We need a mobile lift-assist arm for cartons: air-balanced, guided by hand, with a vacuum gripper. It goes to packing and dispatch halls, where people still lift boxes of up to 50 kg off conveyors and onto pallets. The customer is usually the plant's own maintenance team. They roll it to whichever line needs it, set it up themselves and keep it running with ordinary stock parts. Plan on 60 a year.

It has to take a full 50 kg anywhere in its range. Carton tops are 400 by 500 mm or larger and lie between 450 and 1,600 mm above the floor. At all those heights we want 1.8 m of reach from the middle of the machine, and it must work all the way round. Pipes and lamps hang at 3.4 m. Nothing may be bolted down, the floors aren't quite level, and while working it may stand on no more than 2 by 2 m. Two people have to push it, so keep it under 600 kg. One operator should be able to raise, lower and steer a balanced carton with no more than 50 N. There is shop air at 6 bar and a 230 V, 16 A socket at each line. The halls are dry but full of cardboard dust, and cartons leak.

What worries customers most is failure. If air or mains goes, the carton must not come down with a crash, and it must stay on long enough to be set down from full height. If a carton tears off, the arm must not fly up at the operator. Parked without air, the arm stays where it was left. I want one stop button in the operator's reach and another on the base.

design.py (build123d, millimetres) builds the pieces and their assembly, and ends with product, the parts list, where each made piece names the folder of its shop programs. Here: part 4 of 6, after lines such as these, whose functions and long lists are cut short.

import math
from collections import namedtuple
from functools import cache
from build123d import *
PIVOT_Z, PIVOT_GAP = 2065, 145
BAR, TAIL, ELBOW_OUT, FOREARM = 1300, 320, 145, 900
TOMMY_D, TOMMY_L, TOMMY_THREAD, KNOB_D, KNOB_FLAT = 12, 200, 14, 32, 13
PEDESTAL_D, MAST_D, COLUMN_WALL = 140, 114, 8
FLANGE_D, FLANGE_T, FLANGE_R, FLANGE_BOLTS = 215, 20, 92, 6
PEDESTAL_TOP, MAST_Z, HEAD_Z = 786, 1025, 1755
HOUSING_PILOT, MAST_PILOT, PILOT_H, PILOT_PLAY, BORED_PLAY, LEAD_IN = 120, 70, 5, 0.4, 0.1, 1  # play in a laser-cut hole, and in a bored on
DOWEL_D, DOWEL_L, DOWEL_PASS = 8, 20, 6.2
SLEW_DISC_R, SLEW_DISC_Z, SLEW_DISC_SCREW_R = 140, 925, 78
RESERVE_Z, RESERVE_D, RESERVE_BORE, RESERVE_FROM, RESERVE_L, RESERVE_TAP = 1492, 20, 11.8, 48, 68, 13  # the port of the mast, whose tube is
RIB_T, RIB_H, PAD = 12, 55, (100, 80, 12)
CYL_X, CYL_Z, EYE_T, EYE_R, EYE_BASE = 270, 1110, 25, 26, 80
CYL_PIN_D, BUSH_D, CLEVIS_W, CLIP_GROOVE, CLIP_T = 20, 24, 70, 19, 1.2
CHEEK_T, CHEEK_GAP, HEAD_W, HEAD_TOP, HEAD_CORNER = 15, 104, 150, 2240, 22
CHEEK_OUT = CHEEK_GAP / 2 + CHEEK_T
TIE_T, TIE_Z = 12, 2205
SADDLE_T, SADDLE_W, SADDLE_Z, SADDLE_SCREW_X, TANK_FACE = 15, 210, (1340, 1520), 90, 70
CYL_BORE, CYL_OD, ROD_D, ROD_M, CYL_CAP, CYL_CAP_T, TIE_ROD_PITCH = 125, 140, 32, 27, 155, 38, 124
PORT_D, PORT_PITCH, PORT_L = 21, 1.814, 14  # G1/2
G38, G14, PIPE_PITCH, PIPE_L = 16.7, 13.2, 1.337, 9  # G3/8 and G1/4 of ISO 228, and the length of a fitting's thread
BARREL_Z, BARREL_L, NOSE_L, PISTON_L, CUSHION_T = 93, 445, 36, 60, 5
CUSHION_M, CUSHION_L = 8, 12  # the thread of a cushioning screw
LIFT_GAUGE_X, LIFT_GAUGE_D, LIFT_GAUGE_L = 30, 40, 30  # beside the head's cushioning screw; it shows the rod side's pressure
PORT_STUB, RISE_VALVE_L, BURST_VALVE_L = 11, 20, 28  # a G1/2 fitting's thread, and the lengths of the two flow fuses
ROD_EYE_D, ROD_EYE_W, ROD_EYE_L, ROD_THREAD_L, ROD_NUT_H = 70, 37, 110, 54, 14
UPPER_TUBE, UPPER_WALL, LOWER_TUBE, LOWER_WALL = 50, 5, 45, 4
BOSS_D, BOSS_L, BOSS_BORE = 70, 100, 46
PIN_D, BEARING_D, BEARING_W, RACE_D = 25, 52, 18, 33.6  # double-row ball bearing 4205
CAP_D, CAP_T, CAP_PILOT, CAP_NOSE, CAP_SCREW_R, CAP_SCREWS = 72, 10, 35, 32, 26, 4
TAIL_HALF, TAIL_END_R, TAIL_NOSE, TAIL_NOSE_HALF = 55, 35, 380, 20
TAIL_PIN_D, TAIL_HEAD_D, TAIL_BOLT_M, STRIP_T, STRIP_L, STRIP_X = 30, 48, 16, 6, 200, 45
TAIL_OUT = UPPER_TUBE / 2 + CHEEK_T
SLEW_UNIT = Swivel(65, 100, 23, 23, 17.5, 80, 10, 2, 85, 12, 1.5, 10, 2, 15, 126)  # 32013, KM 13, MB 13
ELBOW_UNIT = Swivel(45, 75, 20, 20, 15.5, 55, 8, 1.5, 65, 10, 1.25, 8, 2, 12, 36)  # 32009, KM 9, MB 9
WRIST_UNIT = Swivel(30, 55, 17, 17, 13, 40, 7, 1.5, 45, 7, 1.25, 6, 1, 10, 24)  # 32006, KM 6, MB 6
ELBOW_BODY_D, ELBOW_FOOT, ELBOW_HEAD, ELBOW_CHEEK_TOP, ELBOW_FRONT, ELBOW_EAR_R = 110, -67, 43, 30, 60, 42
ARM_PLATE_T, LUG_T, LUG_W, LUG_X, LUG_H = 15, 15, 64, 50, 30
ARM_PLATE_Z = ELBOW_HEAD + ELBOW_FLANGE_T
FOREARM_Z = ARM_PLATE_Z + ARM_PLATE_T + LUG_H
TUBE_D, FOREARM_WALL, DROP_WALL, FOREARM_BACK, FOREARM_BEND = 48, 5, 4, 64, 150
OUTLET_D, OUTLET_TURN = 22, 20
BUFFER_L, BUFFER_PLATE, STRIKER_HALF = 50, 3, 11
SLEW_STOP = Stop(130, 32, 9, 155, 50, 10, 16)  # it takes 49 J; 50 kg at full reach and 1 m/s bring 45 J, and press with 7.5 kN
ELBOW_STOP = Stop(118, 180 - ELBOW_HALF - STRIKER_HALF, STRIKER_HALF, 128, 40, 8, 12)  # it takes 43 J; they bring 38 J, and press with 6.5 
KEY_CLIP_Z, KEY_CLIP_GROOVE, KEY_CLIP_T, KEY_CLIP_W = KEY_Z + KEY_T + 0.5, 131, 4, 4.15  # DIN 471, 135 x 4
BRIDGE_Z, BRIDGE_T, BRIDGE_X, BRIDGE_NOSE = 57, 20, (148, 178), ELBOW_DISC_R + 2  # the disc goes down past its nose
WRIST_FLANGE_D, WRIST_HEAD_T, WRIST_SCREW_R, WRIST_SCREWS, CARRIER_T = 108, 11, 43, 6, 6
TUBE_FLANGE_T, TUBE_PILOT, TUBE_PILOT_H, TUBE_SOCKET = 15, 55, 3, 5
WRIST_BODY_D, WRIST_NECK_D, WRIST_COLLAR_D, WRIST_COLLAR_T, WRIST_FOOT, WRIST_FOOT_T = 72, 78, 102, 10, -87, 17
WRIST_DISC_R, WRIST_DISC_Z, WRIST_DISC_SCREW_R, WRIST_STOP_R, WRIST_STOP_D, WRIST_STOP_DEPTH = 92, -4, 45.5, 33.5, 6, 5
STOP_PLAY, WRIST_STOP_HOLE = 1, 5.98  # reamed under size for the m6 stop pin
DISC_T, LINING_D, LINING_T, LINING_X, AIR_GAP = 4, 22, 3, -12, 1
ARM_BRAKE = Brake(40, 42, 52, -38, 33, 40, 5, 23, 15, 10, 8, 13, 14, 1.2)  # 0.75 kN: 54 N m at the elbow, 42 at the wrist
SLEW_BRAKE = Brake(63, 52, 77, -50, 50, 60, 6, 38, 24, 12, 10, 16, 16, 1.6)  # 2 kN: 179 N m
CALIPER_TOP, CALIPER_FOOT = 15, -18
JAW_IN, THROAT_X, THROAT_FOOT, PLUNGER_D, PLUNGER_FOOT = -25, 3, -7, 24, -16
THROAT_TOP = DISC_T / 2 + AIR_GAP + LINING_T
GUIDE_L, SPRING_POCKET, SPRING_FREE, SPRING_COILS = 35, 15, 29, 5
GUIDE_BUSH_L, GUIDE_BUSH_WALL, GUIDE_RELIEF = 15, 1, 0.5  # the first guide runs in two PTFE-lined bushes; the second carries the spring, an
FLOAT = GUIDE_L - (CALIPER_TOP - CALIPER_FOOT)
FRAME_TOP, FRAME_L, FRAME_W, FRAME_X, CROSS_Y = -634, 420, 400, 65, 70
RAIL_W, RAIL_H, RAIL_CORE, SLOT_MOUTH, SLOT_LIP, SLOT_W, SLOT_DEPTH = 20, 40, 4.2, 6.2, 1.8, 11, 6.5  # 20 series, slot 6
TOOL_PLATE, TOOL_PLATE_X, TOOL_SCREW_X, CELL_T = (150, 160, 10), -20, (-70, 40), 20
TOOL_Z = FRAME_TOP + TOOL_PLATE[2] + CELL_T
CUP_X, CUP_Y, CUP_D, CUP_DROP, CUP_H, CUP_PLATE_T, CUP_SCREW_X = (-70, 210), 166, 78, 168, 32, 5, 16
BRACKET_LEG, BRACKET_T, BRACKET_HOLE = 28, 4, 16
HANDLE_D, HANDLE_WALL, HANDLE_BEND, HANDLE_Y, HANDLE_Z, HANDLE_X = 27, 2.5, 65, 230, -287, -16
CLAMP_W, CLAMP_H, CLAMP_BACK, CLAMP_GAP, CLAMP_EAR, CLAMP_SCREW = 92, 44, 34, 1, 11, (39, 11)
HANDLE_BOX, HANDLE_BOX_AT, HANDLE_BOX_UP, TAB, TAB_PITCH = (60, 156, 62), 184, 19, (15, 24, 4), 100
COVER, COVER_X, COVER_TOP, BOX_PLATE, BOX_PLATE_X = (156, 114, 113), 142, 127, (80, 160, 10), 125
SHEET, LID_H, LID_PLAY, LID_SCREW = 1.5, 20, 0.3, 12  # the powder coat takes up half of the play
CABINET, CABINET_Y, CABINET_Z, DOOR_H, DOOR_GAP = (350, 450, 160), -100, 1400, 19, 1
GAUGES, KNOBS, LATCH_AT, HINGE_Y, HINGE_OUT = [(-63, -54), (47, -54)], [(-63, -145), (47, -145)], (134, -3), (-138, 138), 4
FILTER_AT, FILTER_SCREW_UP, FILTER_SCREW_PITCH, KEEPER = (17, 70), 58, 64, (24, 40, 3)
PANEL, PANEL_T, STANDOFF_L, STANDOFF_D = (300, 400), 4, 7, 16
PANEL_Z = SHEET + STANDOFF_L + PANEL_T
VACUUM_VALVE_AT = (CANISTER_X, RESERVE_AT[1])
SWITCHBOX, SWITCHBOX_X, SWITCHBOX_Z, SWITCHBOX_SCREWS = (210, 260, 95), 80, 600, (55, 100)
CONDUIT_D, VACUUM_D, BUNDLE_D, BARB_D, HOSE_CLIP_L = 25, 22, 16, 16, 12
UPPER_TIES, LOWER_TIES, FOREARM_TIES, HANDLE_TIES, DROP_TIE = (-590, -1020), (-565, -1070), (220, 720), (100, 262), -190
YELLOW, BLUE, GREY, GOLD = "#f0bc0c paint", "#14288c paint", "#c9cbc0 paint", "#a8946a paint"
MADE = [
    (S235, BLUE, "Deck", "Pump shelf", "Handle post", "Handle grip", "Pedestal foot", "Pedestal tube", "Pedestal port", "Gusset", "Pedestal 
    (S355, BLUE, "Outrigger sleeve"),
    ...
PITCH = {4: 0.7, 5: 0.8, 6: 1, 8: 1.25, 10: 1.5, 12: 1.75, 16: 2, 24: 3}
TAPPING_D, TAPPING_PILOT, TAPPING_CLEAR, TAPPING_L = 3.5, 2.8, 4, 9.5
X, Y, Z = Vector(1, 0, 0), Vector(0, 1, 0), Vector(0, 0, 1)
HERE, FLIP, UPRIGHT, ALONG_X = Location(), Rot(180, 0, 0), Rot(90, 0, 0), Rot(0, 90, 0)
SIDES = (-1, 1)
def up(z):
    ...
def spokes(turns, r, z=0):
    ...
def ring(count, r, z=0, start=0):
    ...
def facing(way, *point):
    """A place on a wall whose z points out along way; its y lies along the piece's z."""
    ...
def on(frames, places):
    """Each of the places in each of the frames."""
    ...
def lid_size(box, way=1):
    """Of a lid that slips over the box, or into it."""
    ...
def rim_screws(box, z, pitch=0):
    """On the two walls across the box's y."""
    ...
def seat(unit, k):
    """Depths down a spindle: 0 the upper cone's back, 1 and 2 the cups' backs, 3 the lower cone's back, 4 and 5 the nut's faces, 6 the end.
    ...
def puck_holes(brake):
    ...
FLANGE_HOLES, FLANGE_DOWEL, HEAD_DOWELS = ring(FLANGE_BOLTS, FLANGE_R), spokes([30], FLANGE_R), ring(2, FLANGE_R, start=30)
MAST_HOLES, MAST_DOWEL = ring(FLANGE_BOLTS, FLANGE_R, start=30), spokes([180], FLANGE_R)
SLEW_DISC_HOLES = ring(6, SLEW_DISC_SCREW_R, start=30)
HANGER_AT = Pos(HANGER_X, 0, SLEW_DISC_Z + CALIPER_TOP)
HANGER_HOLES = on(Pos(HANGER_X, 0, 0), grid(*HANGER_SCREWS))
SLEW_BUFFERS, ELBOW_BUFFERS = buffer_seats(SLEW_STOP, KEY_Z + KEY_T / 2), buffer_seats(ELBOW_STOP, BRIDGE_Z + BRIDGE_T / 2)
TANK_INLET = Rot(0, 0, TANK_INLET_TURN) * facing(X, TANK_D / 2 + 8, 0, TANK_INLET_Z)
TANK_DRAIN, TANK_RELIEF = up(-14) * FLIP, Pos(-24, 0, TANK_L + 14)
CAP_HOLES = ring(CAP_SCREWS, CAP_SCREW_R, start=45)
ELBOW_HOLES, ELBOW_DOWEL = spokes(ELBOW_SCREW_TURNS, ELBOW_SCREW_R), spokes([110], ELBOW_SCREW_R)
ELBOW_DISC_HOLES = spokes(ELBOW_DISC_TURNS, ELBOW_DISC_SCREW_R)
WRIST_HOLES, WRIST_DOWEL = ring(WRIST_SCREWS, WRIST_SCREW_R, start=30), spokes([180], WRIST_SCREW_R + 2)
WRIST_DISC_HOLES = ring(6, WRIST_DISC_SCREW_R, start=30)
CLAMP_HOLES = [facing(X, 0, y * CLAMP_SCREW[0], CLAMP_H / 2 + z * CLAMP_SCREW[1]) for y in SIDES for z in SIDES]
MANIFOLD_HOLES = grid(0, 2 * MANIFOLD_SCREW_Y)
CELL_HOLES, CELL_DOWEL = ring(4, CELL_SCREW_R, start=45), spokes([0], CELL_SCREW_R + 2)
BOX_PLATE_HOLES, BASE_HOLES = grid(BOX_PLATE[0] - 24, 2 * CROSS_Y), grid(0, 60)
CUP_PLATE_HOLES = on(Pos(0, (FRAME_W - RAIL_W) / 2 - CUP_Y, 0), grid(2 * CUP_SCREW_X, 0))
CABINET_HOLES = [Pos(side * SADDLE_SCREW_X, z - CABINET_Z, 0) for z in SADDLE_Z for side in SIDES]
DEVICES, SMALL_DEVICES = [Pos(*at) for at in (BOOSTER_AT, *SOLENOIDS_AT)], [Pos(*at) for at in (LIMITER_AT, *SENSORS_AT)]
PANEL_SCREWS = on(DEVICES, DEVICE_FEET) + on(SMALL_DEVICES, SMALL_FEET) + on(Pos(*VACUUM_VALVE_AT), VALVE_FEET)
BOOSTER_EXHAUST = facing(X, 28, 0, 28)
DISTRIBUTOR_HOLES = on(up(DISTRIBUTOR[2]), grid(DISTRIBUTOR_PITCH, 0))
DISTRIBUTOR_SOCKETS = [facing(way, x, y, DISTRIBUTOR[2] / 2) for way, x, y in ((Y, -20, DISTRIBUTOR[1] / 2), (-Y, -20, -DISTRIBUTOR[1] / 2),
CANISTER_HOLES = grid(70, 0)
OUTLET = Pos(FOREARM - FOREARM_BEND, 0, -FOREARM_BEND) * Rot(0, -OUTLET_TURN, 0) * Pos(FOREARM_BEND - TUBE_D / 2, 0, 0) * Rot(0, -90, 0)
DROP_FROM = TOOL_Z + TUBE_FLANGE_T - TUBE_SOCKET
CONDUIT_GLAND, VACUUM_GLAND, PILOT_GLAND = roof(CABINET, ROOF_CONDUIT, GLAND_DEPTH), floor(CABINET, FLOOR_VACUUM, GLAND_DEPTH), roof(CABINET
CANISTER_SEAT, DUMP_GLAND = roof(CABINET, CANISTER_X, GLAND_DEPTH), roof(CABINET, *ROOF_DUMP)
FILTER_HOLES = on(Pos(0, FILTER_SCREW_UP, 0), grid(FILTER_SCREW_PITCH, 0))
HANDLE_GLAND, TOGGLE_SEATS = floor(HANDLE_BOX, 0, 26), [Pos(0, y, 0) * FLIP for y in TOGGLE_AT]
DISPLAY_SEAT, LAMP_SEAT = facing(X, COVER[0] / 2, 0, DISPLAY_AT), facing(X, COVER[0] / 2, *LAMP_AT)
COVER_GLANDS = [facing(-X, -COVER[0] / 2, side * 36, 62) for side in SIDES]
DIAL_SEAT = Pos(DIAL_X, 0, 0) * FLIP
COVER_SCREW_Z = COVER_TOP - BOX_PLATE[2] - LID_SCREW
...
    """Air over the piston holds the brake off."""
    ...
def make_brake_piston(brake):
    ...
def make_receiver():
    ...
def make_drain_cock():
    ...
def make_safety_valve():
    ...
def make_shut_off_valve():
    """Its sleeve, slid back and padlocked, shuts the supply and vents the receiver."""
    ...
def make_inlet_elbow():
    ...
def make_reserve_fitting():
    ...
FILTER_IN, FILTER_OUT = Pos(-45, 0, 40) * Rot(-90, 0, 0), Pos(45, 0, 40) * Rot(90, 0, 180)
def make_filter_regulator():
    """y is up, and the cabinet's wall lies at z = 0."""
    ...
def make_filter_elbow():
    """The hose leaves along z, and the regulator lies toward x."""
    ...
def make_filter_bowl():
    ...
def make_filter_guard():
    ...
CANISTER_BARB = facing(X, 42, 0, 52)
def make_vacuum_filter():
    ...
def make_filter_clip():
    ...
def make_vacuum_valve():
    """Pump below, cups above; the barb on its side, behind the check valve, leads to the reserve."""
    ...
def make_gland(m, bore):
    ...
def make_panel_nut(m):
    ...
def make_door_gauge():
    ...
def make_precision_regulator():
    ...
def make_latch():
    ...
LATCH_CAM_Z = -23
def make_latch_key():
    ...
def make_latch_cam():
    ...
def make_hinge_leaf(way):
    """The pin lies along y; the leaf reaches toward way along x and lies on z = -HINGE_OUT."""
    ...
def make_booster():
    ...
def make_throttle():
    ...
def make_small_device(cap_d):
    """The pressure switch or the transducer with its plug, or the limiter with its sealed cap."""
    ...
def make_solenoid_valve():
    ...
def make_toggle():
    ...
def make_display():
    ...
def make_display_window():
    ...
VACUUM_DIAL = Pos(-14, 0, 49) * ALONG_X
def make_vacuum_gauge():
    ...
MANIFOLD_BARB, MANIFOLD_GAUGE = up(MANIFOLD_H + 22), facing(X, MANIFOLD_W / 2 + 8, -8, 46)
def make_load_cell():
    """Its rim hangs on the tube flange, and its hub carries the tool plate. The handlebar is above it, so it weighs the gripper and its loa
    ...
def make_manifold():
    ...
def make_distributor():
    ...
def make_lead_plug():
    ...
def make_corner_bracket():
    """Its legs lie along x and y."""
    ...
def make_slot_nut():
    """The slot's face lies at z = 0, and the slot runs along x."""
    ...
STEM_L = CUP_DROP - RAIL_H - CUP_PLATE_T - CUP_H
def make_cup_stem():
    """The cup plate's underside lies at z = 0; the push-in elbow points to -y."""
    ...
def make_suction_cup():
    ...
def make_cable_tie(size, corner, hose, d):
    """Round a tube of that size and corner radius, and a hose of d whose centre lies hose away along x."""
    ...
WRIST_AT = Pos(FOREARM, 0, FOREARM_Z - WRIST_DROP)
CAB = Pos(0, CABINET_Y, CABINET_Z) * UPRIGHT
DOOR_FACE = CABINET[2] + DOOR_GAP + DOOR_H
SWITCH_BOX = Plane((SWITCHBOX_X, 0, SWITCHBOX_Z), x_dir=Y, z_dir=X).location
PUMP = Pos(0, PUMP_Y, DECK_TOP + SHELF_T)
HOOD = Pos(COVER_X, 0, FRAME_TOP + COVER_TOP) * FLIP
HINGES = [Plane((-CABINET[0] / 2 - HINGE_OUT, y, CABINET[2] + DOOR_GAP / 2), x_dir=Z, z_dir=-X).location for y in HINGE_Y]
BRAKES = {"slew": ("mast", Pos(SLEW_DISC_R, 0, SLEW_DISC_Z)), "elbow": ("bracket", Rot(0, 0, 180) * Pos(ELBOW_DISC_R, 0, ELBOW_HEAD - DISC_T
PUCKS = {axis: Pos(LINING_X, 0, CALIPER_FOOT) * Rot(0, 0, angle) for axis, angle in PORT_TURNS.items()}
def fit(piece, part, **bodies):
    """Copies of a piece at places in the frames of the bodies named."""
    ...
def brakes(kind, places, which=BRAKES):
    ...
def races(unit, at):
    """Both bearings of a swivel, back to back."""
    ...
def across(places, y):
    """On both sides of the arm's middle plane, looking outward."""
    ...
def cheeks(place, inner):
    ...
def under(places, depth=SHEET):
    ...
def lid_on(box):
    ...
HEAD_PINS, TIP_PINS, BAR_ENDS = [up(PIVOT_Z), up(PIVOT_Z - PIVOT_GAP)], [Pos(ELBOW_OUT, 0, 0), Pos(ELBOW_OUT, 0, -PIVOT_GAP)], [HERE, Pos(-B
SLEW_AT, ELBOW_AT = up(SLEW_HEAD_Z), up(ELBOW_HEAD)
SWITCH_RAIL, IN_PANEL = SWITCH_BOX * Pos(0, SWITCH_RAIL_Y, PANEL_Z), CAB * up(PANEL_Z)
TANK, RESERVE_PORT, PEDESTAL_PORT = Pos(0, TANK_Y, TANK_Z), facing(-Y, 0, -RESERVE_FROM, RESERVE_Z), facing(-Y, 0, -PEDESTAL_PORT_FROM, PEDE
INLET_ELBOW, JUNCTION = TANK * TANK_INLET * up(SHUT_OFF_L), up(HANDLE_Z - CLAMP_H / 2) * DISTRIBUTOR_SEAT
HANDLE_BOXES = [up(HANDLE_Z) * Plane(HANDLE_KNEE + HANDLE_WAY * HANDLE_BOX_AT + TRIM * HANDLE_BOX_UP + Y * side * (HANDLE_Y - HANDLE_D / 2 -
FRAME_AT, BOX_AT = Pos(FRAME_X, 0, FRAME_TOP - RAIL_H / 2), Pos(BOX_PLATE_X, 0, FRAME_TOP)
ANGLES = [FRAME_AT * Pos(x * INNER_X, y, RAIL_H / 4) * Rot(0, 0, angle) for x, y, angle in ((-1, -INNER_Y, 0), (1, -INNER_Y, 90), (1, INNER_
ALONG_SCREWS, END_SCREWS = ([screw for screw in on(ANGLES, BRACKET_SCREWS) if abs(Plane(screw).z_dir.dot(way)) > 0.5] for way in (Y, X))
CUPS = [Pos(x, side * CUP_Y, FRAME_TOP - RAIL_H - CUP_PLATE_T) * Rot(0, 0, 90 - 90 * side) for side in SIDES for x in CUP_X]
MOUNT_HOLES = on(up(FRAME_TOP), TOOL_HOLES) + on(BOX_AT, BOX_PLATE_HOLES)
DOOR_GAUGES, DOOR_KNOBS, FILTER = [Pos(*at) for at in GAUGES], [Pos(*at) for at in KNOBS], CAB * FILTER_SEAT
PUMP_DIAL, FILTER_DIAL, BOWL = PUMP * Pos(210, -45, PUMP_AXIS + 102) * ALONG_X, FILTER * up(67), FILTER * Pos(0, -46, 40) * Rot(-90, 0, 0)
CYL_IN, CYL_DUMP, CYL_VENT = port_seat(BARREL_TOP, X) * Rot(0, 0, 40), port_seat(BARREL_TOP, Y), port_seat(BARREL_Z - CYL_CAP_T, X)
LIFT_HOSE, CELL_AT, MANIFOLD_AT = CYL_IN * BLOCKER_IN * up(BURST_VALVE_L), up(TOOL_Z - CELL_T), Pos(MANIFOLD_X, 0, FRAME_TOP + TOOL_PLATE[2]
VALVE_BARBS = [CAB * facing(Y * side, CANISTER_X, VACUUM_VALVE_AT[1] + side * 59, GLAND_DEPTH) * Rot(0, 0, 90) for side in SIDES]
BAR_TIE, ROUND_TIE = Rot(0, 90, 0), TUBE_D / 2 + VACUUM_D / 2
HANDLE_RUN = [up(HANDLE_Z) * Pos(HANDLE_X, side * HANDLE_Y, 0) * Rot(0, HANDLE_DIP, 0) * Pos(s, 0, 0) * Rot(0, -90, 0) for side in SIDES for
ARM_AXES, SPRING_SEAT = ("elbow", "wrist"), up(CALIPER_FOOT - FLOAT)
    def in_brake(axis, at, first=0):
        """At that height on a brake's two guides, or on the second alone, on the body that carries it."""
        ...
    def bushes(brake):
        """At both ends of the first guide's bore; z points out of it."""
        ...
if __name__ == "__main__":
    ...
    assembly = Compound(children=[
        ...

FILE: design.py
        *fit("Slew disc", make_slew_disc(), trolley=up(SLEW_DISC_Z - DISC_T / 2)),  # Slew disc
        *fit("Disc screw", make_button_screw(6, 12, 10.5, 3.3), trolley=on(up(SLEW_DISC_Z + DISC_T / 2), SLEW_DISC_HOLES), forearm=under(on(ELBOW_AT, ELBOW_DISC_HOLES), DISC_T)),  # Disc screw
        *fit("Slew bearing cup", make_cup(SLEW_UNIT), trolley=races(SLEW_UNIT, SLEW_AT)),  # Slew bearing cup
        *fit("Slew bearing cone", make_cone(SLEW_UNIT), mast=races(SLEW_UNIT, SLEW_AT)),  # Slew bearing cone
        *fit("Slew seal", make_lip_seal(SLEW_UNIT), trolley=SLEW_AT * up(-SLEW_UNIT.gap - 1 - SLEW_UNIT.seal)),  # Slew seal
        *fit("Slew stop key", make_slew_stop_key(), **{"stop key": HERE}),  # Slew stop key
        *fit("Key circlip", make_circlip(KEY_CLIP_GROOVE, 11.5, KEY_CLIP_T, 12), trolley=up(KEY_CLIP_Z + 0.05)),  # Key circlip
        *fit("Slew spindle", make_slew_spindle(), mast=SLEW_AT),  # Slew spindle
        *fit("Slew tab washer", make_tab_washer(SLEW_UNIT), mast=SLEW_AT * up(seat(SLEW_UNIT, 4))),  # Slew tab washer
        *fit("Slew locknut", make_bearing_nut(SLEW_UNIT), mast=SLEW_AT * up(seat(SLEW_UNIT, 5))),  # Slew locknut
        *fit("Slew end cap", make_end_cap(SLEW_UNIT.D, 10), trolley=up(PEDESTAL_TOP - PILOT_H + 1)),  # Slew end cap
        *fit("Flange bolt", make_cap_screw(12, 60), trolley=on(up(PEDESTAL_TOP + FLANGE_T), FLANGE_HOLES), mast=on(up(MAST_Z + FLANGE_T), MAST_HOLES) + on(up(HEAD_Z + FLANGE_T), FLANGE_HOLES)),  # Flange bolt
        *fit("Flange nut", make_nut(12, 18, 10.8, 3.6), trolley=under(on(up(PEDESTAL_TOP), FLANGE_HOLES), FLANGE_T), mast=under(on(up(MAST_Z), MAST_HOLES) + on(up(HEAD_Z), FLANGE_HOLES), FLANGE_T)),  # Flange nut
        *fit("Dowel", make_dowel(DOWEL_D, DOWEL_L), trolley=on(up(PEDESTAL_TOP - DOWEL_L / 2), FLANGE_DOWEL), mast=on(up(MAST_Z - DOWEL_L / 2), MAST_DOWEL) + on(up(HEAD_Z - DOWEL_L / 2), HEAD_DOWELS), forearm=on(up(ARM_PLATE_Z - DOWEL_L / 2), ELBOW_DOWEL)),  # Dowel
        *fit("Mast foot", make_mast_foot(), mast=up(MAST_Z)),  # Mast foot
        *fit("Mast tube", make_mast_tube(), mast=up(MAST_Z + FLANGE_T)),  # Mast tube
        *fit("Mast flange", make_mast_flange(), mast=[up(HEAD_Z - FLANGE_T), up(HEAD_Z + FLANGE_T) * Rot(0, 0, 360 / FLANGE_BOLTS) * FLIP]),  # Mast flange
        *fit("Mast port", make_mast_port(), mast=RESERVE_PORT),  # Mast port
        *fit("Reserve fitting", make_reserve_fitting(), trolley=PEDESTAL_PORT * up(RESERVE_L), mast=RESERVE_PORT * up(RESERVE_L)),  # Reserve fitting
        *fit("Mast rib", make_mast_rib(), mast=Pos(MAST_D / 2, RIB_T / 2, MAST_Z + FLANGE_T) * UPRIGHT),  # Mast rib
        *fit("Eye pad", make_eye_pad(), mast=Pos(CYL_X, 0, MAST_Z + FLANGE_T)),  # Eye pad
        *fit("Cylinder eye", make_cylinder_eye(), mast=Pos(CYL_X, EYE_T / 2, CYL_Z) * UPRIGHT),  # Cylinder eye
        *fit("Eye bush", make_ring(BUSH_D, CYL_PIN_D + 0.04, EYE_T), mast=Pos(CYL_X, EYE_T / 2, CYL_Z) * UPRIGHT),  # Eye bush
        *fit("Mast saddle", make_mast_saddle(), mast=[up(z - SADDLE_T / 2) for z in SADDLE_Z]),  # Mast saddle
        *fit("Head cheek", make_head_cheek(), mast=across(up(PIVOT_Z), CHEEK_GAP / 2)),  # Head cheek
        *fit("Head tie", make_head_tie(), mast=up(TIE_Z)),  # Head tie
        *fit("Air receiver", make_receiver(), mast=TANK),  # Air receiver
        *fit("Drain cock", make_drain_cock(), mast=TANK * TANK_DRAIN),  # Drain cock
        *fit("Safety valve", make_safety_valve(), mast=TANK * TANK_RELIEF),  # Safety valve
        *fit("Shut-off valve", make_shut_off_valve(), mast=TANK * TANK_INLET),  # Shut-off valve
        *fit("Inlet elbow", make_inlet_elbow(), mast=INLET_ELBOW),  # Inlet elbow
        *fit("Receiver screw", make_cap_screw(8, 16), mast=[facing(Y, side * SADDLE_SCREW_X, TANK_FACE + 4, z) for z in SADDLE_Z for side in SIDES]),  # Receiver screw
        *fit("Cabinet", make_cabinet(), mast=CAB),  # Cabinet
        *fit("Door keeper", make_door_keeper(), mast=CAB * Pos(CABINET[0] / 2 - SHEET - KEEPER[0] / 2, LATCH_AT[1], DOOR_FACE + LATCH_CAM_Z)),  # Door keeper
        *fit("Valve panel", make_valve_panel(), mast=CAB * up(PANEL_Z - PANEL_T)),  # Valve panel
        *fit("Cabinet screw", make_cap_screw(8, 25), mast=on(CAB * up(PANEL_Z), CABINET_HOLES)),  # Cabinet screw
        *fit("Volume booster", make_booster(), mast=IN_PANEL * DEVICES[0]),  # Volume booster
        *fit("Lowering throttle", make_throttle(), mast=IN_PANEL * DEVICES[0] * BOOSTER_EXHAUST),  # Lowering throttle
        *fit("Load limiter", make_small_device(18), mast=IN_PANEL * SMALL_DEVICES[0]),  # Load limiter
        *fit("Pressure switch", make_small_device(12), mast=IN_PANEL * SMALL_DEVICES[1]),  # Pressure switch
        *fit("Pressure transducer", make_small_device(15), mast=IN_PANEL * SMALL_DEVICES[2]),  # Pressure transducer
        *fit("Solenoid valve", make_solenoid_valve(), mast=on(IN_PANEL, DEVICES[1:])),  # Solenoid valve
        *fit("Valve screw", make_cap_screw(4, 8), mast=on(IN_PANEL * up(3), PANEL_SCREWS)),  # Valve screw
        *fit("Vacuum valve", make_vacuum_valve(), mast=IN_PANEL * Pos(*VACUUM_VALVE_AT)),  # Vacuum valve
        *fit("Vacuum filter", make_vacuum_filter(), mast=CAB * CANISTER_SEAT),  # Vacuum filter
        *fit("Vacuum filter clip", make_filter_clip(), mast=on(CAB * CANISTER_SEAT, ring(3, 0, start=30))),  # Vacuum filter clip
        *fit("Filter regulator", make_filter_regulator(), mast=FILTER),  # Filter regulator
        *fit("Filter elbow", make_filter_elbow(), mast=on(FILTER, [FILTER_IN, FILTER_OUT])),  # Filter elbow
        *fit("Filter bowl", make_filter_bowl(), mast=BOWL),  # Filter bowl
        *fit("Filter guard", make_filter_guard(), mast=BOWL),  # Filter guard
        *fit("Filter gauge", make_round_gauge(42, 22), mast=FILTER_DIAL),  # Filter gauge
        *fit("Filter dial", make_dial(42), mast=FILTER_DIAL * up(18.5)),  # Filter dial
        *fit("Wall screw", make_cap_screw(5, 8), mast=under(on(CAB * CANISTER_SEAT, CANISTER_HOLES) + on(FILTER, FILTER_HOLES))),  # Wall screw
        *fit("Hose gland", make_gland(32, CONDUIT_D + 0.5), mast=on(CAB, [CONDUIT_GLAND, VACUUM_GLAND])),  # Hose gland
        *fit("Hose gland nut", make_panel_nut(32), mast=under(on(CAB, [CONDUIT_GLAND, VACUUM_GLAND]))),  # Hose gland nut
        *fit("Door", make_door(), door=Rot(0, 180, 0)),  # Door
        *fit("Fixed hinge leaf", make_hinge_leaf(-1), mast=on(CAB, HINGES)),  # Fixed hinge leaf
        *fit("Door hinge leaf", make_hinge_leaf(1), door=on(up(-DOOR_FACE), HINGES)),  # Door hinge leaf
        *fit("Hinge screw", make_button_screw(TAPPING_D, TAPPING_L, 6.6, 2.9), **{body: on(at, hinge_screws(-CABINET[0] / 2 - 3, CABINET[2] + DOOR_GAP / 2, way)) for body, at, way in (("mast", CAB, -1), ("door", up(-DOOR_FACE), 1))}),  # Hinge screw
        *fit("Door gauge", make_door_gauge(), door=DOOR_GAUGES),  # Door gauge
        *fit("Door dial", make_dial(50), door=on(DOOR_GAUGES, up(2.5))),  # Door dial
        *fit("Gauge nut", make_panel_nut(40), door=under(DOOR_GAUGES)),  # Gauge nut
        *fit("Precision regulator", make_precision_regulator(), door=DOOR_KNOBS),  # Precision regulator
        *fit("Door nut", make_panel_nut(20), door=DOOR_KNOBS + under(Pos(*LATCH_AT))),  # Door nut
        *fit("Latch housing", make_latch(), door=Pos(*LATCH_AT)),  # Latch housing
        *fit("Latch handle", make_latch_key(), latch=HERE),  # Latch handle
        *fit("Latch cam", make_latch_cam(), latch=up(LATCH_CAM_Z - 4)),  # Latch cam
        *fit("Cylinder cap", make_cylinder_cap(), cylinder=HERE),  # Cylinder cap
        *fit("Cylinder barrel", make_ring(CYL_OD, CYL_BORE, BARREL_L), cylinder=up(BARREL_Z)),  # Cylinder barrel
        *fit("Cylinder head", make_cylinder_head(), cylinder=HERE),  # Cylinder head
        *fit("Cylinder tie rod", make_tie_rod(), cylinder=on(up(BARREL_Z - CYL_CAP_T), TIE_RODS)),  # Cylinder tie rod
        *fit("Tie rod nut", make_nut(12, 18, 16), cylinder=on(up(BARREL_TOP + CYL_CAP_T), TIE_RODS)),  # Tie rod nut
        *fit("Rod bush", make_ring(ROD_D + 6, ROD_D + 0.05, NOSE_L + CYL_CAP_T), cylinder=up(BARREL_TOP)),  # Rod bush
        *fit("Cylinder cushion", make_ring(62, 40, CUSHION_T), cylinder=[up(BARREL_Z), up(BARREL_TOP - CUSHION_T)]),  # Cylinder cushion
        *fit("Piston rod", make_piston_rod(), rod=HERE),  # Piston rod
        *fit("Piston seal", make_ring(CYL_BORE, CYL_BORE - 12.2, 8), rod=[up(-ROD_L - 16), up(8 - ROD_L - PISTON_L)]),  # Piston seal
        *fit("Cushion screw", make_cushion_screw(), cylinder=[cushion_seat(BARREL_Z - CYL_CAP_T), cushion_seat(BARREL_TOP)]),  # Cushion screw
        *fit("Blocking valve", make_blocking_valve(), cylinder=CYL_IN),  # Blocking valve
        *fit("Hose-burst valve", make_burst_valve(), cylinder=CYL_IN * BLOCKER_IN),  # Hose-burst valve
        *fit("Dump valve", make_dump_valve(), cylinder=CYL_DUMP),  # Dump valve
        *fit("Dump relief valve", make_dump_relief(), cylinder=CYL_DUMP * DUMP_OUT),  # Dump relief valve
        *fit("Rise valve", make_rise_valve(), cylinder=CYL_VENT),  # Rise valve
        *fit("Silencer", make_silencer(), cylinder=CYL_VENT * up(RISE_VALVE_L)),  # Silencer
        *fit("Lift gauge", make_lift_gauge(), cylinder=LIFT_GAUGE),  # Lift gauge
        *fit("Lift dial", make_dial(LIFT_GAUGE_D), cylinder=LIFT_GAUGE * up(LIFT_GAUGE_L - 3.5)),  # Lift dial
        *fit("Rod nut", make_nut(ROD_M, 41, ROD_NUT_H), rod=up(-ROD_EYE_L - ROD_NUT_H)),  # Rod nut
        *fit("Rod eye", make_rod_eye(), rod=HERE),  # Rod eye
        *fit("Cylinder pin", make_cylinder_pin(), cylinder=UPRIGHT),  # Cylinder pin
        *fit("Circlip", make_circlip(CLIP_GROOVE, 3, CLIP_T, 4), cylinder=across(HERE, CLEVIS_W / 2 + 0.15)),  # Circlip
        *fit("Upper bar", make_upper_bar(), upper=HERE),  # Upper bar
        *fit("Lower bar", make_lower_bar(), lower=HERE),  # Lower bar
        *fit("Pivot boss", make_pivot_boss(), upper=on(BAR_ENDS, UPRIGHT), lower=on(BAR_ENDS, UPRIGHT)),  # Pivot boss
        *fit("Tail cheek", make_tail_cheek(), upper=cheeks(HERE, UPPER_TUBE / 2)),  # Tail cheek
        *fit("Tail strip", make_tail_strip(), upper=on([HERE, FLIP], Rot(0, TAIL_TAPER, 0) * Pos(STRIP_X + STRIP_L / 2, 0, TAIL_HALF - STRIP_T))),  # Tail strip
        *fit("Tail pin", make_tail_pin(), upper=facing(Y, TAIL, TAIL_OUT, 0)),  # Tail pin
        *fit("Tail washer", make_tail_washer(), upper=facing(-Y, TAIL, -TAIL_OUT, 0)),  # Tail washer
        *fit("Tail bolt", make_hexagon_bolt(TAIL_BOLT_M, 30, 24, 10), upper=facing(-Y, TAIL, -TAIL_OUT - CAP_T, 0)),  # Tail bolt
        *fit("Eye spacer", make_eye_spacer(), upper=across(Pos(TAIL, 0, 0), ROD_EYE_W / 2 + 0.25)),  # Eye spacer
        *fit("Pivot bearing outer", make_ring(BEARING_D, RACE_D + 0.1, BEARING_W), upper=across(BAR_ENDS, BOSS_L / 2 - BEARING_W), lower=across(BAR_ENDS, BOSS_L / 2 - BEARING_W)),  # Pivot bearing outer
        *fit("Pivot bearing inner", make_ring(RACE_D, PIN_D, BEARING_W), mast=across(HEAD_PINS, BOSS_L / 2 - BEARING_W), bracket=across(TIP_PINS, BOSS_L / 2 - BEARING_W)),  # Pivot bearing inner
        *fit("Bearing spacer", make_bearing_spacer(), **{body: on(pins, facing(Y, 0, BEARING_W - BOSS_L / 2, 0)) for body, pins in (("mast", HEAD_PINS), ("bracket", TIP_PINS))}),  # Bearing spacer
        *fit("Pivot pin", make_pivot_pin(), mast=on(HEAD_PINS, UPRIGHT), bracket=on(TIP_PINS, UPRIGHT)),  # Pivot pin
        *fit("Pivot cap", make_pivot_cap(), mast=across(HEAD_PINS, CHEEK_OUT), bracket=across(TIP_PINS, CHEEK_OUT)),  # Pivot cap
        *fit("Cap screw", make_sunk_screw(6, 20), mast=on(across(HEAD_PINS, CHEEK_OUT + CAP_T), CAP_HOLES), bracket=on(across(TIP_PINS, CHEEK_OUT + CAP_T), CAP_HOLES)),  # Cap screw
        *fit("Pin screw", make_sunk_screw(8, 25), mast=across(HEAD_PINS, CHEEK_OUT + CAP_T), bracket=across(TIP_PINS, CHEEK_OUT + CAP_T)),  # Pin screw
        *fit("Elbow cheek", make_elbow_cheek(), bracket=cheeks(TIP_PINS[0], CHEEK_GAP / 2)),  # Elbow cheek
        *fit("Elbow housing", make_elbow_housing(), bracket=ELBOW_AT),  # Elbow housing
        *fit("Brake shelf", make_brake_shelf(), bracket=BRAKES["elbow"][1] * up(CALIPER_FOOT - FLOAT - CARRIER_T)),  # Brake shelf
        *fit("Stop bridge", make_stop_bridge(), bracket=up(BRIDGE_Z)),  # Stop bridge
        *fit("Elbow buffer", make_buffer(ELBOW_STOP), bracket=ELBOW_BUFFERS),  # Elbow buffer
        *fit("Elbow bearing cup", make_cup(ELBOW_UNIT), bracket=races(ELBOW_UNIT, ELBOW_AT)),  # Elbow bearing cup
        *fit("Elbow bearing cone", make_cone(ELBOW_UNIT), forearm=races(ELBOW_UNIT, ELBOW_AT)),  # Elbow bearing cone
        *fit("Elbow seal", make_lip_seal(ELBOW_UNIT), bracket=ELBOW_AT * up(-ELBOW_UNIT.gap - 1 - ELBOW_UNIT.seal)),  # Elbow seal
        *fit("Elbow spindle", make_elbow_spindle(), forearm=ELBOW_AT),  # Elbow spindle
        *fit("Elbow tab washer", make_tab_washer(ELBOW_UNIT), forearm=ELBOW_AT * up(seat(ELBOW_UNIT, 4))),  # Elbow tab washer
        *fit("Elbow locknut", make_bearing_nut(ELBOW_UNIT), forearm=ELBOW_AT * up(seat(ELBOW_UNIT, 5))),  # Elbow locknut
        *fit("Elbow end cap", make_end_cap(ELBOW_UNIT.D, 7), bracket=up(ELBOW_FOOT + 1)),  # Elbow end cap
        *fit("Elbow disc", make_elbow_disc(), forearm=ELBOW_AT * up(-DISC_T)),  # Elbow disc
        *fit("Forearm plate", make_forearm_plate(), forearm=up(ARM_PLATE_Z)),  # Forearm plate
        *fit("Forearm lug", make_forearm_lug(), forearm=[facing(X, side * LUG_X - LUG_T / 2, 0, FOREARM_Z) for side in SIDES]),  # Forearm lug
        *fit("Forearm tube", make_forearm_tube(), forearm=up(FOREARM_Z)),  # Forearm tube
        *fit("Inlet grommet", make_grommet(TUBE_D - 2 * FOREARM_WALL, CONDUIT_D + 0.5, 14), forearm=facing(-X, -FOREARM_BACK, 0, FOREARM_Z)),  # Inlet grommet
        *fit("Outlet grommet", make_grommet(OUTLET_D, BUNDLE_D + 0.5, 9), forearm=up(FOREARM_Z) * OUTLET * up(0.8)),  # Outlet grommet
        *fit("Forearm screw", make_cap_screw(10, 30), forearm=on(up(ARM_PLATE_Z + ARM_PLATE_T), ELBOW_HOLES)),  # Forearm screw
        *fit("Tube flange", make_tube_flange(), forearm=WRIST_AT * up(WRIST_HEAD_T + CARRIER_T), gripper=[up(WRIST_FOOT) * FLIP, up(TOOL_Z)]),  # Tube flange
        *fit("Brake carrier", make_brake_carrier(), forearm=WRIST_AT * up(WRIST_HEAD_T)),  # Brake carrier
        *fit("Wrist spindle", make_wrist_spindle(), forearm=WRIST_AT),  # Wrist spindle
        *fit("Wrist housing", make_wrist_housing(), gripper=HERE),  # Wrist housing
        *fit("Wrist stop pin", make_dowel(WRIST_STOP_D, 16), gripper=Pos(WRIST_STOP_R, 0, WRIST_STOP_DEPTH - STOP_PLAY - 16)),  # Wrist stop pin
        *fit("Wrist bearing cup", make_cup(WRIST_UNIT), gripper=races(WRIST_UNIT, HERE)),  # Wrist bearing cup
        *fit("Wrist bearing cone", make_cone(WRIST_UNIT), forearm=races(WRIST_UNIT, WRIST_AT)),  # Wrist bearing cone
        *fit("Wrist seal", make_lip_seal(WRIST_UNIT), gripper=up(-WRIST_UNIT.gap - 1 - WRIST_UNIT.seal)),  # Wrist seal
        *fit("Wrist tab washer", make_tab_washer(WRIST_UNIT), forearm=WRIST_AT * up(seat(WRIST_UNIT, 4))),  # Wrist tab washer
        *fit("Wrist locknut", make_bearing_nut(WRIST_UNIT), forearm=WRIST_AT * up(seat(WRIST_UNIT, 5))),  # Wrist locknut
        *fit("Wrist disc", make_wrist_disc(), gripper=up(WRIST_DISC_Z - DISC_T / 2)),  # Wrist disc
        *fit("Wrist disc screw", make_sunk_screw(4, 12), gripper=on(up(WRIST_DISC_Z + DISC_T / 2), WRIST_DISC_HOLES)),  # Wrist disc screw
        *fit("Wrist screw", make_cap_screw(8, 30), forearm=on(WRIST_AT * up(WRIST_HEAD_T + CARRIER_T + TUBE_FLANGE_T), WRIST_HOLES), gripper=under(on(up(WRIST_FOOT), WRIST_HOLES), TUBE_FLANGE_T)),  # Wrist screw
        *fit("Wrist dowel", make_dowel(WRIST_STOP_D, 24), forearm=on(WRIST_AT * up(2), WRIST_DOWEL), gripper=on([up(WRIST_FOOT - 12), up(TOOL_Z - 12)], WRIST_DOWEL) + on(up(FRAME_TOP), CELL_DOWEL)),  # Wrist dowel
        *fit("Drop tube", make_drop_tube(), gripper=up(DROP_FROM)),  # Drop tube
        *fit("Brake hanger", make_brake_hanger(), mast=HANGER_AT),  # Brake hanger
        *fit("Hanger screw", make_cap_screw(8, 35), mast=on(up(MAST_Z + FLANGE_T), HANGER_HOLES)),  # Hanger screw
        *fit("Slew buffer", make_buffer(SLEW_STOP), mast=SLEW_BUFFERS),  # Slew buffer
        *fit("Slew caliper", make_caliper(SLEW_BRAKE), **{"slew caliper": HERE}),  # Slew caliper
        *fit("Slew guide bush", make_guide_bush(SLEW_BRAKE), **{"slew caliper": bushes(SLEW_BRAKE)}),  # Slew guide bush
        *fit("Slew brake cylinder", make_brake_cylinder(SLEW_BRAKE), **{"slew caliper": PUCKS["slew"]}),  # Slew brake cylinder
        *fit("Slew brake screw", make_cap_screw(6, 60), **{"slew caliper": under(on(up(CALIPER_FOOT), puck_holes(SLEW_BRAKE)), SLEW_BRAKE.height)}),  # Slew brake screw
        *fit("Slew brake piston", make_brake_piston(SLEW_BRAKE), **{"slew piston": Pos(LINING_X, 0, CALIPER_FOOT)}),  # Slew brake piston
        *fit("Slew guide screw", make_guide_screw(SLEW_BRAKE, 18, 9), **in_brake("slew", SPRING_SEAT * FLIP)),  # Slew guide screw
        *fit("Slew caliper spring", make_caliper_spring(SLEW_BRAKE), **in_brake("slew", SPRING_SEAT, 1)),  # Slew caliper spring
        *fit("Brake caliper", make_caliper(ARM_BRAKE), **brakes("caliper", HERE, ARM_AXES)),  # Brake caliper
        *fit("Guide bush", make_guide_bush(ARM_BRAKE), **brakes("caliper", bushes(ARM_BRAKE), ARM_AXES)),  # Guide bush
        *fit("Backing lining", make_dowel(LINING_D, LINING_T), **brakes("caliper", Pos(LINING_X, 0, THROAT_TOP - LINING_T))),  # Backing lining
        *fit("Brake cylinder", make_brake_cylinder(ARM_BRAKE), **{f"{axis} caliper": PUCKS[axis] for axis in ARM_AXES}),  # Brake cylinder
        *fit("Brake screw", make_cap_screw(5, 50), **brakes("caliper", under(on(up(CALIPER_FOOT), puck_holes(ARM_BRAKE)), ARM_BRAKE.height), ARM_AXES)),  # Brake screw
        *fit("Brake piston", make_brake_piston(ARM_BRAKE), **brakes("piston", Pos(LINING_X, 0, CALIPER_FOOT), ARM_AXES)),  # Brake piston
        *fit("Pressing block", make_pressing_block(), **brakes("piston", Pos(LINING_X, 0, PLUNGER_FOOT))),  # Pressing block
        *fit("Pressing lining", make_dowel(LINING_D, LINING_T), **brakes("piston", Pos(LINING_X, 0, -THROAT_TOP))),  # Pressing lining
        *fit("Guide screw", make_guide_screw(ARM_BRAKE, 16, 7), **in_brake("elbow", up(CALIPER_TOP)), **in_brake("wrist", SPRING_SEAT * FLIP)),  # Guide screw
        *fit("Guide nut", make_nut(ARM_BRAKE.guide_m, 13, 4), **in_brake("elbow", SPRING_SEAT * up(-CARRIER_T) * FLIP), **in_brake("wrist", up(CALIPER_TOP + CARRIER_T))),  # Guide nut
        *fit("Caliper spring", make_caliper_spring(ARM_BRAKE), **in_brake("elbow", SPRING_SEAT, 1), **in_brake("wrist", SPRING_SEAT, 1)),  # Caliper spring
        *fit("Handlebar", make_handlebar(), gripper=up(HANDLE_Z)),  # Handlebar
        *fit("Handle clamp", make_handle_clamp(), gripper=up(HANDLE_Z - CLAMP_H / 2)),  # Handle clamp

        *fit("Clamp cap", make_clamp_cap(), gripper=up(HANDLE_Z - CLAMP_H / 2)),  # Clamp cap
        *fit("Clamp screw", make_cap_screw(6, 25), gripper=on(Pos(CLAMP_EAR, 0, HANDLE_Z - CLAMP_H / 2), CLAMP_HOLES)),  # Clamp screw
        *fit("Distributor", make_distributor(), gripper=JUNCTION),  # Distributor
        *fit("Distributor screw", make_cap_screw(4, 25), gripper=on(JUNCTION, DISTRIBUTOR_HOLES)),  # Distributor screw
        *fit("Lead plug", make_lead_plug(), gripper=on(JUNCTION, DISTRIBUTOR_SOCKETS)),  # Lead plug
        *fit("Box tab", make_box_tab(), gripper=[box * Pos(side * (HANDLE_BOX[0] + TAB[0]) / 2, end * TAB_PITCH / 2, HANDLE_BOX_UP - TAB[2] / 2) for side, box in zip(SIDES, HANDLE_BOXES) for end in SIDES]),  # Box tab
        *fit("Handle box", make_handle_box(), gripper=HANDLE_BOXES),  # Handle box
        *fit("Handle box lid", make_handle_box_lid(), gripper=on(HANDLE_BOXES, lid_on(HANDLE_BOX))),  # Handle box lid
        *fit("Toggle switch", make_toggle(), gripper=on(HANDLE_BOXES, TOGGLE_SEATS)),  # Toggle switch
        *fit("Toggle nut", make_panel_nut(12), gripper=on(HANDLE_BOXES, TOGGLE_SEATS)),  # Toggle nut
        *fit("Lid screw", make_button_screw(TAPPING_D, TAPPING_L, 6.6, 2.9), trolley=on(SWITCH_BOX * lid_on(SWITCHBOX), rim_screws(lid_size(SWITCHBOX), LID_SCREW, 170)), gripper=on(on(HANDLE_BOXES, lid_on(HANDLE_BOX)), rim_screws(lid_size(HANDLE_BOX), LID_SCREW))),  # Lid screw
        *fit("Load cell", make_load_cell(), gripper=CELL_AT),  # Load cell
        *fit("Cell screw", make_cap_screw(8, 20), gripper=under(on(CELL_AT, CELL_HOLES), TOOL_PLATE[2])),  # Cell screw
        *fit("Tool plate", make_tool_plate(), gripper=up(FRAME_TOP)),  # Tool plate
        *fit("Tool screw", make_cap_screw(8, 30), gripper=on(up(TOOL_Z + TUBE_FLANGE_T), WRIST_HOLES)),  # Tool screw
        *fit("Side rail", make_side_rail(), gripper=on(FRAME_AT, on(spokes((0, 180), 0), Pos(0, (RAIL_W - FRAME_W) / 2, 0)))),  # Side rail
        *fit("End rail", make_end_rail(), gripper=on(FRAME_AT, on(spokes((-90, 90), 0), Pos(0, (RAIL_W - FRAME_L) / 2, 0)))),  # End rail
        *fit("Cross rail", make_cross_rail(), gripper=on(FRAME_AT, on(spokes((180, 0), 0), Pos(0, CROSS_Y, 0)))),  # Cross rail
        *fit("Corner bracket", make_corner_bracket(), gripper=ANGLES),  # Corner bracket
        *fit("Frame screw", make_cap_screw(5, 10), gripper=ALONG_SCREWS + END_SCREWS + on(on(CUPS, CUP_PLATE_HOLES), FLIP)),  # Frame screw
        *fit("Mount screw", make_cap_screw(5, 16), gripper=on(MOUNT_HOLES, up(TOOL_PLATE[2]))),  # Mount screw
        *fit("Slot nut", make_slot_nut(), gripper=on(ALONG_SCREWS + END_SCREWS, up(-BRACKET_T)) + on(on(CUPS, CUP_PLATE_HOLES), up(CUP_PLATE_T) * FLIP) + MOUNT_HOLES),  # Slot nut
        *fit("Cup plate", make_cup_plate(), gripper=CUPS),  # Cup plate
        *fit("Cup stem", make_cup_stem(), gripper=CUPS),  # Cup stem
        *fit("Suction cup", make_suction_cup(), gripper=on(CUPS, up(-STEM_L))),  # Suction cup
        *fit("Stem nut", make_nut(12, 18, 6), gripper=on(CUPS, up(CUP_PLATE_T))),  # Stem nut
        *fit("Vacuum manifold", make_manifold(), gripper=MANIFOLD_AT),  # Vacuum manifold
        *fit("Manifold screw", make_cap_screw(4, 12), gripper=on(MANIFOLD_AT * up(4), MANIFOLD_HOLES)),  # Manifold screw
        *fit("Box plate", make_box_plate(), gripper=BOX_AT),  # Box plate
        *fit("Gripper base", make_gripper_base(), gripper=Pos(COVER_X, 0, FRAME_TOP + BOX_PLATE[2])),  # Gripper base
        *fit("Base screw", make_cap_screw(5, 10), gripper=on(BOX_AT * up(BOX_PLATE[2] + SHEET), BASE_HOLES)),  # Base screw
        *fit("Gripper cover", make_gripper_cover(), gripper=HOOD),  # Gripper cover
        *fit("Cover screw", make_button_screw(TAPPING_D, TAPPING_L, 6.6, 2.9), gripper=on(HOOD, rim_screws(COVER, COVER_SCREW_Z))),  # Cover screw
        *fit("Vacuum display", make_display(), gripper=HOOD * DISPLAY_SEAT),  # Vacuum display
        *fit("Display window", make_display_window(), gripper=HOOD * DISPLAY_SEAT * Pos(12, -3, 3)),  # Display window
        *fit("Vacuum gauge", make_vacuum_gauge(), gripper=HOOD * DIAL_SEAT),  # Vacuum gauge
        *fit("Vacuum dial", make_dial(62), gripper=HOOD * DIAL_SEAT * VACUUM_DIAL * up(24.5)),  # Vacuum dial
        *fit("Small gland", make_gland(12, 7), gripper=on(HOOD, COVER_GLANDS), mast=on(CAB, [PILOT_GLAND, DUMP_GLAND])),  # Small gland
        *fit("Cover nut", make_panel_nut(12), gripper=under(on(HOOD, [DIAL_SEAT, *COVER_GLANDS])), mast=under(on(CAB, [PILOT_GLAND, DUMP_GLAND]))),  # Cover nut
        *fit("Hose clip", make_hose_clip(), trolley=PUMP * PUMP_BARB, mast=VALVE_BARBS + on(on(CAB * CANISTER_SEAT, [FLIP * Rot(0, 0, 90), CANISTER_BARB]), up(24)), gripper=MANIFOLD_AT * MANIFOLD_BARB * Rot(0, 0, 90)),  # Hose clip
        *fit("Conduit tie", make_cable_tie(UPPER_TUBE, 1.5 * UPPER_WALL, (UPPER_TUBE + CONDUIT_D) / 2 + 0.5, CONDUIT_D + 0.5), upper=[Pos(x, 0, 0) * BAR_TIE * Rot(0, 0, -90) for x in UPPER_TIES]),  # Conduit tie
        *fit("Bar tie", make_cable_tie(LOWER_TUBE, 1.5 * LOWER_WALL, (LOWER_TUBE + VACUUM_D) / 2 + 0.5, VACUUM_D + 0.5), lower=[Pos(x, 0, 0) * BAR_TIE for x in LOWER_TIES]),  # Bar tie
        *fit("Tube tie", make_cable_tie(TUBE_D, TUBE_D / 2, ROUND_TIE + 0.5, VACUUM_D + 0.5), forearm=[Pos(x, 0, FOREARM_Z) * BAR_TIE for x in FOREARM_TIES], gripper=up(DROP_TIE) * Rot(0, 0, 180)),  # Tube tie
        *fit("Handle tie", make_cable_tie(HANDLE_D, HANDLE_D / 2, (HANDLE_D + BUNDLE_D) / 2 + 3, BUNDLE_D + 0.5), gripper=HANDLE_RUN),  # Handle tie
    ])

    def standard(size, *pieces, finish="blackened steel"):
        return {piece: {"bought": size, "finish": finish} for piece in pieces}

    def unit(name, *parts):
        """Each part: piece, finish, material, grams, and its threads."""
        return {piece: {"bought": name, "finish": finish, "material": material, "grams": grams, **({"threads": threads} if threads else {})} for piece, finish, material, grams, *threads in parts}

    def thread(male, d, pitch, start, end, at=HERE):
        return {"male": male, "d": d, "pitch": pitch, "from": list((at * up(start)).position), "to": list((at * up(end)).position)}

    def half_inch(at=None):
        """A G1/2 fitting's own thread, or the port that it screws into."""
        return thread(False, PORT_D, PORT_PITCH, 0, -PORT_L, at) if at else thread(True, PORT_D, PORT_PITCH, 0, -PORT_STUB)

    def ports(z, *ways):
        """Of a cylinder's end: for the air, and for the cushioning screw."""
        return *(half_inch(port_seat(z, way)) for way in ways), thread(False, CUSHION_M, 1, 0, -CUSHION_L - 2, cushion_seat(z))

    def buffer(piece, stop, shore, grams):
        return unit(f"polyurethane buffer {stop.d}x{BUFFER_L} {shore} Shore A, steel face, stud M{stop.m}x{stop.stud}", (piece, "black rubber", "TPU", grams, thread(True, stop.m, PITCH[stop.m], 0, -stop.stud)))

    def pipe(d, at=None):
        """A fitting's own thread, or the one that it screws into."""
        return thread(False, d, PIPE_PITCH, 0, -PIPE_L - 3, at) if at else thread(True, d, PIPE_PITCH, 0, -PIPE_L)

    def brake_parts(name, b, cylinder, piston, guide, bush, grams):
        return {
            **unit(f"spring-applied short-stroke cylinder, tandem {b.bore} bore 5 stroke, {name}, released by 0.45 MPa", (cylinder, "black anodised", "aluminium", grams[0]), (piston, "steel", "steel", grams[1], thread(False, 8, 1.25, 2, -10))),
            **unit(f"shoulder screw ISO 7379 {b.guide_d}x{GUIDE_L} M{b.guide_m}", (guide, "blackened steel", "steel", grams[2], thread(True, b.guide_m, PITCH[b.guide_m], -GUIDE_L, -GUIDE_L - b.thread))),
            **unit(f"PTFE-lined wrapped bush ISO 3547 {b.guide_d}x{b.guide_d + 2 * GUIDE_BUSH_WALL}x{GUIDE_BUSH_L}", (bush, "bronze", "sintered bronze", 4)),
        }

    def panel_nut(piece, m, pitch, finish):
        return unit(f"panel nut M{m}x{pitch}", (piece, finish, "brass", m // 3, thread(False, m, pitch, 0, 4)))

    def swivel_parts(axis, u, code, grams):
        return {
            **unit(f"tapered roller bearing {code} {u.d}x{u.D}x{u.T}", (f"{axis} bearing cup", "steel", "bearing steel 100Cr6", round(0.35 * grams)), (f"{axis} bearing cone", "steel", "bearing steel 100Cr6", round(0.65 * grams))),
            **unit(f"rotary shaft seal {u.land}x{u.D}x{u.seal} NBR", (f"{axis} seal", "black rubber", "rubber NBR", u.D // 3)),
            **unit(f"bearing nut DIN 981 KM {u.d // 5} M{u.d}x{u.pitch}", (f"{axis} locknut", "steel", "steel", grams // 3, thread(False, u.d, u.pitch, 0, u.nut_h))),
            **unit(f"tab washer DIN 5406 MB {u.d // 5}", (f"{axis} tab washer", "steel", "steel", grams // 22)),
        }

    PIECES = {
        **{piece: {"folder": piece.lower().replace(" ", "_"), "material": material, "finish": finish} for material, finish, *pieces in MADE for piece in pieces},
        **standard("ISO4762 M12x60", "Flange bolt"), **standard("ISO7040 M12", "Flange nut"), **standard("ISO4762 M12x25", "Foot screw"), **standard("ISO4762 M10x30", "Forearm screw"),
        **standard("ISO4762 M8x12", "Pump screw"), **standard("ISO4762 M8x16", "Castor screw", "Receiver screw"), **standard("ISO4762 M8x25", "Cabinet screw"),
        **standard("ISO4762 M8x20", "Cell screw"), **standard("ISO4762 M8x30", "Wrist screw", "Tool screw"), **standard("ISO4762 M8x35", "Hanger screw"), **standard("ISO4017 M16x30", "Tail bolt"), **standard("ISO4762 M6x25", "Switch box screw", "Clamp screw"),
        **standard("ISO4762 M5x8", "Wall screw"), **standard("ISO4762 M5x10", "Frame screw", "Base screw"), **standard("ISO4762 M5x16", "Mount screw"), **standard("ISO4762 M5x50", "Brake screw"), **standard("ISO4762 M6x60", "Slew brake screw"),
        **standard("ISO4762 M4x6", "Rail screw", "Earth screw"), **standard("ISO4762 M4x8", "Valve screw"), **standard("ISO4762 M4x12", "Manifold screw"), **standard("ISO4762 M4x25", "Distributor screw"), **standard("ISO7380 M6x12", "Disc screw"),
        **standard("ISO10642 M6x20", "Cap screw"), **standard("ISO10642 M8x25", "Pin screw"), **standard("ISO10642 M4x12", "Wrist disc screw"), **standard("ISO4035 M12", "Stem nut", finish="brass"),
        **standard("TAPPING 3.5x9.5", "Hinge screw", "Lid screw", "Cover screw", finish="zinc steel"), **standard("ISO4035 M8", "Guide nut"), **standard("ISO4032 M4", "Earth nut", finish="zinc steel"),
        **unit("double-row ball bearing 4205-2RS 25x52x18", ("Pivot bearing outer", "steel", "bearing steel 100Cr6", 120), ("Pivot bearing inner", "steel", "bearing steel 100Cr6", 50)),
        **standard("ISO2338 8x20", "Dowel", finish="steel"), **standard("ISO2338 6x24", "Wrist dowel", finish="steel"),
        **buffer("Slew buffer", SLEW_STOP, 80, 205), **buffer("Elbow buffer", ELBOW_STOP, 90, 130), **unit("hardened dowel pin ISO 8734 6x16 m6", ("Wrist stop pin", "steel", "bearing steel 100Cr6", 3.5)),
        **swivel_parts("Slew", SLEW_UNIT, 32013, 630), **swivel_parts("Elbow", ELBOW_UNIT, 32009, 340), **swivel_parts("Wrist", WRIST_UNIT, 32006, 170),
        **unit("sealing end cap 100x10, NBR on a steel core", ("Slew end cap", "black rubber", "rubber NBR", 75)), **unit("sealing end cap 75x7, NBR on a steel core", ("Elbow end cap", "black rubber", "rubber NBR", 30)),
        **unit("ribbed tube plug for a 29 bore", ("Grip plug", "black plastic", "LDPE", 3)),  # its ribs stand 1 over the bore, and are drawn pressed flat
        **unit("bronze plain bush 20x24x25", ("Eye bush", "bronze", "sintered bronze", 25)), **unit("circlip DIN 471 20x1.2", ("Circlip", "blackened steel", "spring steel", 2)), **unit("circlip DIN 471 135x4", ("Key circlip", "blackened steel", "spring steel", 110)),
        **unit("ball knob 32 M12", ("Ball knob", "#d81e28 plastic", "bakelite", 24, thread(False, TOMMY_D, PITCH[TOMMY_D], -KNOB_FLAT, 3))),
        **unit("spring pin ISO 8752 3x30", ("Foot pin", "blackened steel", "spring steel", 1)), **unit("weld nut DIN 929 M8", ("Weld nut", "steel", "mild steel S235", 6, thread(False, 8, 1.25, 0, 6.5))),
        **unit("flanged button head screw ISO 7380-2 M8x16", ("Lock screw", "blackened steel", "steel", 10, thread(True, 8, 1.25, 0, -16))), **unit("blanking plug for an 8 hole", ("Blanking plug", "black rubber", "rubber NBR", 1)),
        **unit("swivel castor 100 mm polyurethane on cast iron 350 kg", ("Castor plate", "black paint", "steel", 280), ("Castor fork", "black paint", "steel", 380), ("Braked castor fork", "black paint", "steel", 490), ("Castor axle", "zinc steel", "steel", 70), ("Castor hub", "black paint", "cast iron", 620), ("Castor tyre", "#e8961e plastic", "TPU", 130)),
        **unit("dry rotary vane vacuum pump set 16 m3/h, ultimate -86 kPa, with check valve and a second port on its intake filter, motor 230 V 550 W", ("Pump base", GOLD, "steel", 2300), ("Pump motor", "black paint", "aluminium", 10500), ("Pump rating plate", "aluminium", "aluminium", 5), ("Pump body", GOLD, "cast iron", 11000),
               ("Pump foot bolt", "zinc steel", "steel", 9), ("Pump cowl", GOLD, "steel", 500), ("Pump relief valve", "chrome", "brass", 300), ("Pump gauge", "black paint", "steel", 110), ("Pump dial", "white plastic", "aluminium", 2)),
        **unit("tie-rod air cylinder 125 bore 375 stroke 1 MPa, low friction, 80 N at most, with clevis, a second G1/2 port and a G1/4 gauge port in its head", ("Cylinder cap", "black paint", "aluminium", 3100, *ports(BARREL_Z - CYL_CAP_T, X), *(thread(False, 12, 1.75, BARREL_Z - CYL_CAP_T, BARREL_Z, at) for at in TIE_RODS)), ("Cylinder barrel", "#8f9277 paint", "aluminium", 3700), ("Cylinder head", "black paint", "aluminium", 2400, *ports(BARREL_TOP, X, Y), pipe(G14, LIFT_GAUGE)),
               ("Cylinder tie rod", "zinc steel", "steel", 480, thread(True, 12, 1.75, 0, CYL_CAP_T), thread(True, 12, 1.75, TIE_ROD_L - 30, TIE_ROD_L)), ("Tie rod nut", "zinc steel", "steel", 20, thread(False, 12, 1.75, 0, 16)), ("Rod bush", "bronze", "sintered bronze", 200), ("Cylinder cushion", "#e8961e plastic", "TPU", 10),
               ("Piston rod", "chrome", "steel", 5400, thread(True, ROD_M, 2, ROD_THREAD_L - ROD_EYE_L - ROD_NUT_H, -ROD_EYE_L - ROD_NUT_H)), ("Piston seal", "black rubber", "rubber NBR", 22), ("Cushion screw", "chrome", "brass", 9, thread(True, CUSHION_M, 1, 0, -CUSHION_L))),
        **unit("rod end ISO 12240-4 30 M27x2", ("Rod eye", "zinc steel", "steel", 1100, thread(False, ROD_M, 2, -ROD_EYE_L, 50 - ROD_EYE_L))), **unit("thin nut M27x2", ("Rod nut", "zinc steel", "steel", 90, thread(False, ROD_M, 2, 0, ROD_NUT_H))),
        **brake_parts("2 kN", SLEW_BRAKE, "Slew brake cylinder", "Slew brake piston", "Slew guide screw", "Slew guide bush", (620, 220, 55)), **brake_parts("0.75 kN", ARM_BRAKE, "Brake cylinder", "Brake piston", "Guide screw", "Guide bush", (240, 130, 35)),
        **unit("friction lining 22x3", ("Backing lining", "#4a4038 plastic", "phenolic laminate", 3)), **unit("brake friction pad 22x3", ("Pressing lining", "#4a4038 plastic", "phenolic laminate", 3)),  # one article, bonded to two pieces
